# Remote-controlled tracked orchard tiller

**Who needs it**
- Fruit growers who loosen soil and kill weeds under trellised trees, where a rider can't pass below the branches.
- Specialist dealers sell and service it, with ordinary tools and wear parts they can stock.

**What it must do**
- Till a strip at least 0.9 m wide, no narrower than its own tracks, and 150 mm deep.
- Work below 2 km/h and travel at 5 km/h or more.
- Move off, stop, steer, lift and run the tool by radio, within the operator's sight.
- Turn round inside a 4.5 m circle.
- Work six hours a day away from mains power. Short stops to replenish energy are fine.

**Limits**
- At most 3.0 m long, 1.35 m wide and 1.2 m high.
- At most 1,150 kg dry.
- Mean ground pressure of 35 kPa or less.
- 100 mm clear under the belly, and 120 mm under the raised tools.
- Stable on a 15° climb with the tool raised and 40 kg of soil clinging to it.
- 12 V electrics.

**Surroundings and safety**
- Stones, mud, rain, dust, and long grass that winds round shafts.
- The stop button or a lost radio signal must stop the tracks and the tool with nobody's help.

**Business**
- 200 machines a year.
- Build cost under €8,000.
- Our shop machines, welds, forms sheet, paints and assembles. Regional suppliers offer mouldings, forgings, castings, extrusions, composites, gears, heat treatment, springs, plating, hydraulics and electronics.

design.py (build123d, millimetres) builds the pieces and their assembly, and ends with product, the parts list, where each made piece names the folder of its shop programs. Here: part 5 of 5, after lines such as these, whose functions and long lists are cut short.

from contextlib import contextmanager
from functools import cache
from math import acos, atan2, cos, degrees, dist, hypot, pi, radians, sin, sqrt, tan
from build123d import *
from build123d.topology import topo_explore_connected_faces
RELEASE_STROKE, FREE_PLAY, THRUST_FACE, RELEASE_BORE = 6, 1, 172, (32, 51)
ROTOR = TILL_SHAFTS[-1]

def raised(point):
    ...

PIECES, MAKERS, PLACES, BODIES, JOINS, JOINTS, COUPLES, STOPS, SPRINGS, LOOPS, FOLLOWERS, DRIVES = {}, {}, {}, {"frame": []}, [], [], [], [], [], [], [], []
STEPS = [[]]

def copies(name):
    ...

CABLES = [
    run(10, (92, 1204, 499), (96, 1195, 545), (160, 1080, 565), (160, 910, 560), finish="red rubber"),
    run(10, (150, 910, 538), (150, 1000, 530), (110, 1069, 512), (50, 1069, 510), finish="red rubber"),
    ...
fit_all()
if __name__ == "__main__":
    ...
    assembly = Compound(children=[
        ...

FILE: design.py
        *copies("Key 8x7x63"),  # Key 8x7x63
        *copies("Chain case rim"),  # Chain case rim
        *copies("Chain case inner side"),  # Chain case inner side
        *copies("Chain case outer side"),  # Chain case outer side
        *copies("Chain case flange"),  # Chain case flange
        *copies("Chain case boss"),  # Chain case boss
        *copies("Seal ring"),  # Seal ring
        *copies("Chain slipper"),  # Chain slipper
        *copies("Nut M10"),  # Nut M10
        *copies("Button screw M6x12"),  # Button screw M6x12
        *copies("Washer M10"),  # Washer M10
        *copies("Bolt M10x16"),  # Bolt M10x16
        *copies("Heavy washer M14"),  # Heavy washer M14
        *copies("Bolt M14x35"),  # Bolt M14x35
        *copies("Shim"),  # Shim
        *copies("Steering clutch housing"),  # Steering clutch housing
        *copies("Steering clutch input hub"),  # Steering clutch input hub
        *copies("Steering clutch output hub"),  # Steering clutch output hub
        *copies("Bolt M10x25"),  # Bolt M10x25
        *copies("Axle housing"),  # Axle housing
        *copies("Bearing 6208-2RS inner ring"),  # Bearing 6208-2RS inner ring
        *copies("Bearing 6208-2RS outer ring"),  # Bearing 6208-2RS outer ring
        *copies("Half axle"),  # Half axle
        *copies("Spacer 40x40"),  # Spacer 40x40
        *copies("Shaft nut KMK8"),  # Shaft nut KMK8
        *copies("Sprocket"),  # Sprocket
        *copies("Bolt M10x30"),  # Bolt M10x30
        *copies("Release cylinder"),  # Release cylinder
        *copies("Release piston"),  # Release piston
        *copies("Cap screw M6x16"),  # Cap screw M6x16
        *copies("Key 8x7x50"),  # Key 8x7x50
        *copies("Clutch pulley"),  # Clutch pulley
        *copies("Clutch pack"),  # Clutch pack
        *copies("Clutch hub"),  # Clutch hub
        *copies("Clutch sleeve"),  # Clutch sleeve
        *copies("Locknut M16"),  # Locknut M16
        *copies("Clutch cover"),  # Clutch cover
        *copies("Painted screw M6x16"),  # Painted screw M6x16
        *copies("Pump"),  # Pump
        *copies("Pump shaft"),  # Pump shaft
        *copies("Bolt M8x20"),  # Bolt M8x20
        *copies("Key 6x6x28"),  # Key 6x6x28
        *copies("Pump pulley"),  # Pump pulley
        *copies("Black locknut M12"),  # Black locknut M12
        *copies("Engine"),  # Engine
        *copies("Crankshaft and flywheel"),  # Crankshaft and flywheel
        *copies("Radiator"),  # Radiator
        *copies("Fuel tank"),  # Fuel tank
        *copies("Air cleaner"),  # Air cleaner
        *copies("Silencer"),  # Silencer
        *copies("Governor rod"),  # Governor rod
        *copies("Bolt M14x60"),  # Bolt M14x60
        *copies("Locknut M14"),  # Locknut M14
        *copies("Bolt M12x60"),  # Bolt M12x60
        *copies("Nut M12"),  # Nut M12
        *copies("Engine pulley"),  # Engine pulley
        *copies("Cap screw M10x30"),  # Cap screw M10x30
        *copies("Pump belt"),  # Pump belt
        *copies("Drive belt"),  # Drive belt
        *copies("Belt guide sleeve"),  # Belt guide sleeve
        *copies("Belt guide"),  # Belt guide
        *copies("Bolt M10x55"),  # Bolt M10x55
        *copies("Lift cylinder"),  # Lift cylinder
        *copies("Lift cylinder rod"),  # Lift cylinder rod
        *copies("Clevis pin"),  # Clevis pin
        *copies("Washer M20"),  # Washer M20
        *copies("Locknut M20"),  # Locknut M20
        *copies("Rotor clutch coil"),  # Rotor clutch coil
        *copies("Rotor clutch sprocket"),  # Rotor clutch sprocket
        *copies("Rotor clutch hub"),  # Rotor clutch hub
        *copies("Shaft seal 110x130"),  # Shaft seal 110x130
        *copies("Rear hoop"),  # Rear hoop
        *copies("Rear hoop pad"),  # Rear hoop pad
        *copies("Bolt M8x30"),  # Bolt M8x30
        *copies("Coil stay"),  # Coil stay
        *copies("Bolt M8x25"),  # Bolt M8x25
        *copies("Locknut M8"),  # Locknut M8
        *copies("Cross tube"),  # Cross tube
        *copies("Lift arm"),  # Lift arm
        *copies("Case hanger"),  # Case hanger
        *copies("Cylinder ear"),  # Cylinder ear
        *copies("Tiller cover"),  # Tiller cover
        *copies("Cover rib"),  # Cover rib
        *copies("Cover ear"),  # Cover ear
        *copies("Lift bush"),  # Lift bush
        *copies("Tiller case rim"),  # Tiller case rim
        *copies("Tiller case side"),  # Tiller case side
        *copies("Tiller input bearing boss"),  # Tiller input bearing boss
        *copies("Rotor bearing boss"),  # Rotor bearing boss
        *copies("Idler pin boss"),  # Idler pin boss
        *copies("Hanger post"),  # Hanger post
        *copies("Tiller input shaft"),  # Tiller input shaft
        *copies("Bearing 6307 inner ring"),  # Bearing 6307 inner ring
        *copies("Bearing 6307 outer ring"),  # Bearing 6307 outer ring
        *copies("Rotor shaft"),  # Rotor shaft
        *copies("Key 14x9x56"),  # Key 14x9x56
        *copies("Rotor gear"),  # Rotor gear
        *copies("Spacer 40x3"),  # Spacer 40x3
        *copies("Bearing 30208 inner ring"),  # Bearing 30208 inner ring
        *copies("Bearing 30208 outer ring"),  # Bearing 30208 outer ring
        *copies("Tiller idler"),  # Tiller idler
        *copies("Bearing 6305 inner ring"),  # Bearing 6305 inner ring
        *copies("Bearing 6305 outer ring"),  # Bearing 6305 outer ring
        *copies("Idler pin"),  # Idler pin
        *copies("Spacer 25x4"),  # Spacer 25x4
        *copies("Tiller case gasket"),  # Tiller case gasket
        *copies("Bolt M8x75"),  # Bolt M8x75
        *copies("Sealing cap 55"),  # Sealing cap 55
        *copies("Cassette seal 40x62"),  # Cassette seal 40x62
        *copies("Sealing cap 25"),  # Sealing cap 25
        *copies("Bolt M12x10"),  # Bolt M12x10
        *copies("Shaft seal 35x55"),  # Shaft seal 35x55
        *copies("Centre share"),  # Centre share
        *copies("Countersunk screw M10x25"),  # Countersunk screw M10x25
        *copies("Key 12x8x63"),  # Key 12x8x63
        *copies("Key 8x7x56"),  # Key 8x7x56
        *copies("Chain wheel"),  # Chain wheel
        *copies("Chain case gland"),  # Chain case gland
        *copies("Rotor tube"),  # Rotor tube
        *copies("Rotor hub"),  # Rotor hub
        *copies("Inner wrap guard"),  # Inner wrap guard
        *copies("Rotor stub"),  # Rotor stub
        *copies("Blade disc"),  # Blade disc
        *copies("Outer wrap guard"),  # Outer wrap guard
        *copies("Left blade"),  # Left blade
        *copies("Locknut M10"),  # Locknut M10
        *copies("Right blade"),  # Right blade
        *copies("Bolt M10x85"),  # Bolt M10x85
        *copies("Bolt M12x30"),  # Bolt M12x30
        *copies("End plate"),  # End plate
        *copies("End bearing housing"),  # End bearing housing
        *copies("Cassette seal 45x62"),  # Cassette seal 45x62
        *copies("Bearing 6207-2RS inner ring"),  # Bearing 6207-2RS inner ring
        *copies("Bearing 6207-2RS outer ring"),  # Bearing 6207-2RS outer ring
        *copies("End bearing gasket"),  # End bearing gasket
        *copies("End bearing cap"),  # End bearing cap
        *copies("Bolt M5x16"),  # Bolt M5x16
        *copies("Flap"),  # Flap
        *copies("Hinge tube"),  # Hinge tube
        *copies("Flap cheek"),  # Flap cheek
        *copies("Flap ear"),  # Flap ear
        *copies("Hinge rod"),  # Hinge rod
        *copies("Swivel"),  # Swivel
        *copies("Rod sleeve"),  # Rod sleeve
        *copies("Spring collar"),  # Spring collar
        *copies("Spring rod"),  # Spring rod
        *copies("Rod eye"),  # Rod eye
        *copies("R-clip"),  # R-clip
        *copies("Washer M14"),  # Washer M14
        *copies("Flap spring"),  # Flap spring
        *copies("Painted screw M12x75"),  # Painted screw M12x75
        *copies("Buffer spring"),  # Buffer spring
        *copies("Pivot pin"),  # Pivot pin
        *copies("Set screw M8x16"),  # Set screw M8x16
        *copies("Chain"),  # Chain
        *copies("Chain cap rim"),  # Chain cap rim
        *copies("Chain cap inner side"),  # Chain cap inner side
        *copies("Chain cap outer side"),  # Chain cap outer side
        *copies("Chain cap flange"),  # Chain cap flange
        *copies("Bolt M10x12"),  # Bolt M10x12
        *copies("Chain case gasket"),  # Chain case gasket
        *copies("Cap screw M6x14"),  # Cap screw M6x14
        *copies("Mid hoop"),  # Mid hoop
        *copies("Panel stay"),  # Panel stay
        *copies("Lid seat"),  # Lid seat
        *copies("Rivet nut M8"),  # Rivet nut M8
        *copies("Oil tank back"),  # Oil tank back
        *copies("Oil tank shell"),  # Oil tank shell
        *copies("Oil tank end"),  # Oil tank end
        *copies("Oil tank boss"),  # Oil tank boss
        *copies("Return filter"),  # Return filter
        *copies("Suction union"),  # Suction union
        *copies("Drain plug"),  # Drain plug
        *copies("Valve block"),  # Valve block
        *copies("Throttle actuator"),  # Throttle actuator
        *copies("Throttle rod"),  # Throttle rod
        *copies("Fuse block"),  # Fuse block
        *copies("Cap screw M6x50"),  # Cap screw M6x50
        *copies("Cap screw M6x12"),  # Cap screw M6x12
        *copies("Fan duct"),  # Fan duct
        *copies("Fan grille"),  # Fan grille
        *copies("Duct seal"),  # Duct seal
        *copies("Button screw M5x8"),  # Button screw M5x8
        *copies("Battery"),  # Battery
        *copies("Battery post"),  # Battery post
        *copies("Battery strap"),  # Battery strap
        *copies("Battery pad"),  # Battery pad
        *copies("Bolt M8x200"),  # Bolt M8x200
        *copies("Control shelf"),  # Control shelf
        *copies("Clinch nut M6"),  # Clinch nut M6
        *copies("Bolt M6x10"),  # Bolt M6x10
        *copies("Control box"),  # Control box
        *copies("Relay board"),  # Relay board
        *copies("Button screw M3x8"),  # Button screw M3x8
        *copies("Receiver"),  # Receiver
        *copies("Control box lid"),  # Control box lid
        *copies("Button screw M4x12"),  # Button screw M4x12
        *copies("Locknut M5"),  # Locknut M5
        *copies("Harness socket"),  # Harness socket
        *copies("Harness plug"),  # Harness plug
        *copies("Nose weight"),  # Nose weight
        *copies("Tensioner carrier"),  # Tensioner carrier
        *copies("Slide guide"),  # Slide guide
        *copies("Abutment"),  # Abutment
        *copies("Idler slide"),  # Idler slide
        *copies("Idler eye"),  # Idler eye
        *copies("Idler hub"),  # Idler hub
        *copies("Bearing 6205-2RS inner ring"),  # Bearing 6205-2RS inner ring
        *copies("Bearing 6205-2RS outer ring"),  # Bearing 6205-2RS outer ring
        *copies("Idler wheel axle"),  # Idler wheel axle
        *copies("Idler wheel"),  # Idler wheel
        *copies("Black locknut M20"),  # Black locknut M20
        *copies("Tension screw"),  # Tension screw
        *copies("Nut M20"),  # Nut M20
        *copies("Bolt M10x65"),  # Bolt M10x65
        *copies("Rubber track"),  # Rubber track
        *copies("Hood pad"),  # Hood pad
        *copies("Left side panel"),  # Left side panel
        *copies("Hood washer"),  # Hood washer
        *copies("Painted screw M6x20"),  # Painted screw M6x20
        *copies("Corner buffer"),  # Corner buffer
        *copies("Right side panel"),  # Right side panel
        *copies("Lid hook"),  # Lid hook
        *copies("Engine lid"),  # Engine lid
        *copies("Water filler trim"),  # Water filler trim
        *copies("Fuel filler trim"),  # Fuel filler trim
        *copies("Latch keeper"),  # Latch keeper
        *copies("Locknut M4"),  # Locknut M4
        *copies("Lid buffer"),  # Lid buffer
        *copies("Button screw M6x10"),  # Button screw M6x10
        *copies("Cowl"),  # Cowl
        *copies("Instrument panel"),  # Instrument panel
        *copies("Bolt M6x16"),  # Bolt M6x16
        *copies("Locknut M6"),  # Locknut M6
        *copies("Temperature gauge"),  # Temperature gauge
        *copies("Panel nut M52"),  # Panel nut M52
        *copies("Oil gauge"),  # Oil gauge
        *copies("Charge lamp"),  # Charge lamp
        *copies("Panel nut M22"),  # Panel nut M22
        *copies("Stop button"),  # Stop button
        *copies("Key switch"),  # Key switch
        *copies("Gear switch"),  # Gear switch
        *copies("Rocker switch"),  # Rocker switch
        *copies("Button screw M6x20"),  # Button screw M6x20
        *copies("Latch"),  # Latch
        *copies("Ball knob"),  # Ball knob
    ])
    product = {
        "name": "Remote-controlled tracked orchard tiller",
        "yearly": 200,
        "pieces": PIECES, "bodies": BODIES, "joins": JOINS, "joints": JOINTS, "couples": COUPLES, "loops": LOOPS, "stops": STOPS,
        "followers": FOLLOWERS, "springs": SPRINGS, "drives": DRIVES, "cables": CABLES, "order": STEPS[0],
        # Soil that clings to the tiller; with it the lift needs about 1,000 of its 3,000 Nm.
        "tools": [{"on": "Rotor bearing boss-1", "at": [0, *raised(ROTOR)], "payload_kg": 40}],
        "digs": [copy for copy in BODIES["rotor"] if "blade-" in copy] + ["Centre share-1"],
        "show": [{"move": {"lift": 26, "flap": 12, "engine": -2460, "rotor clutch": -1500, "throttle": 18}, "seconds": 2},
                 {"move": {"left track": 232, "right track": 232, "engine": -15100, "rotor clutch": -9200}, "seconds": 2.5, "steady": True},
                 {"move": {"lift": 0, "flap": 0, "clutch release": RELEASE_STROKE, "throttle": 0}, "seconds": 1.5}],
        "spec": {"grams": 1020000, "volts": 12},
    }
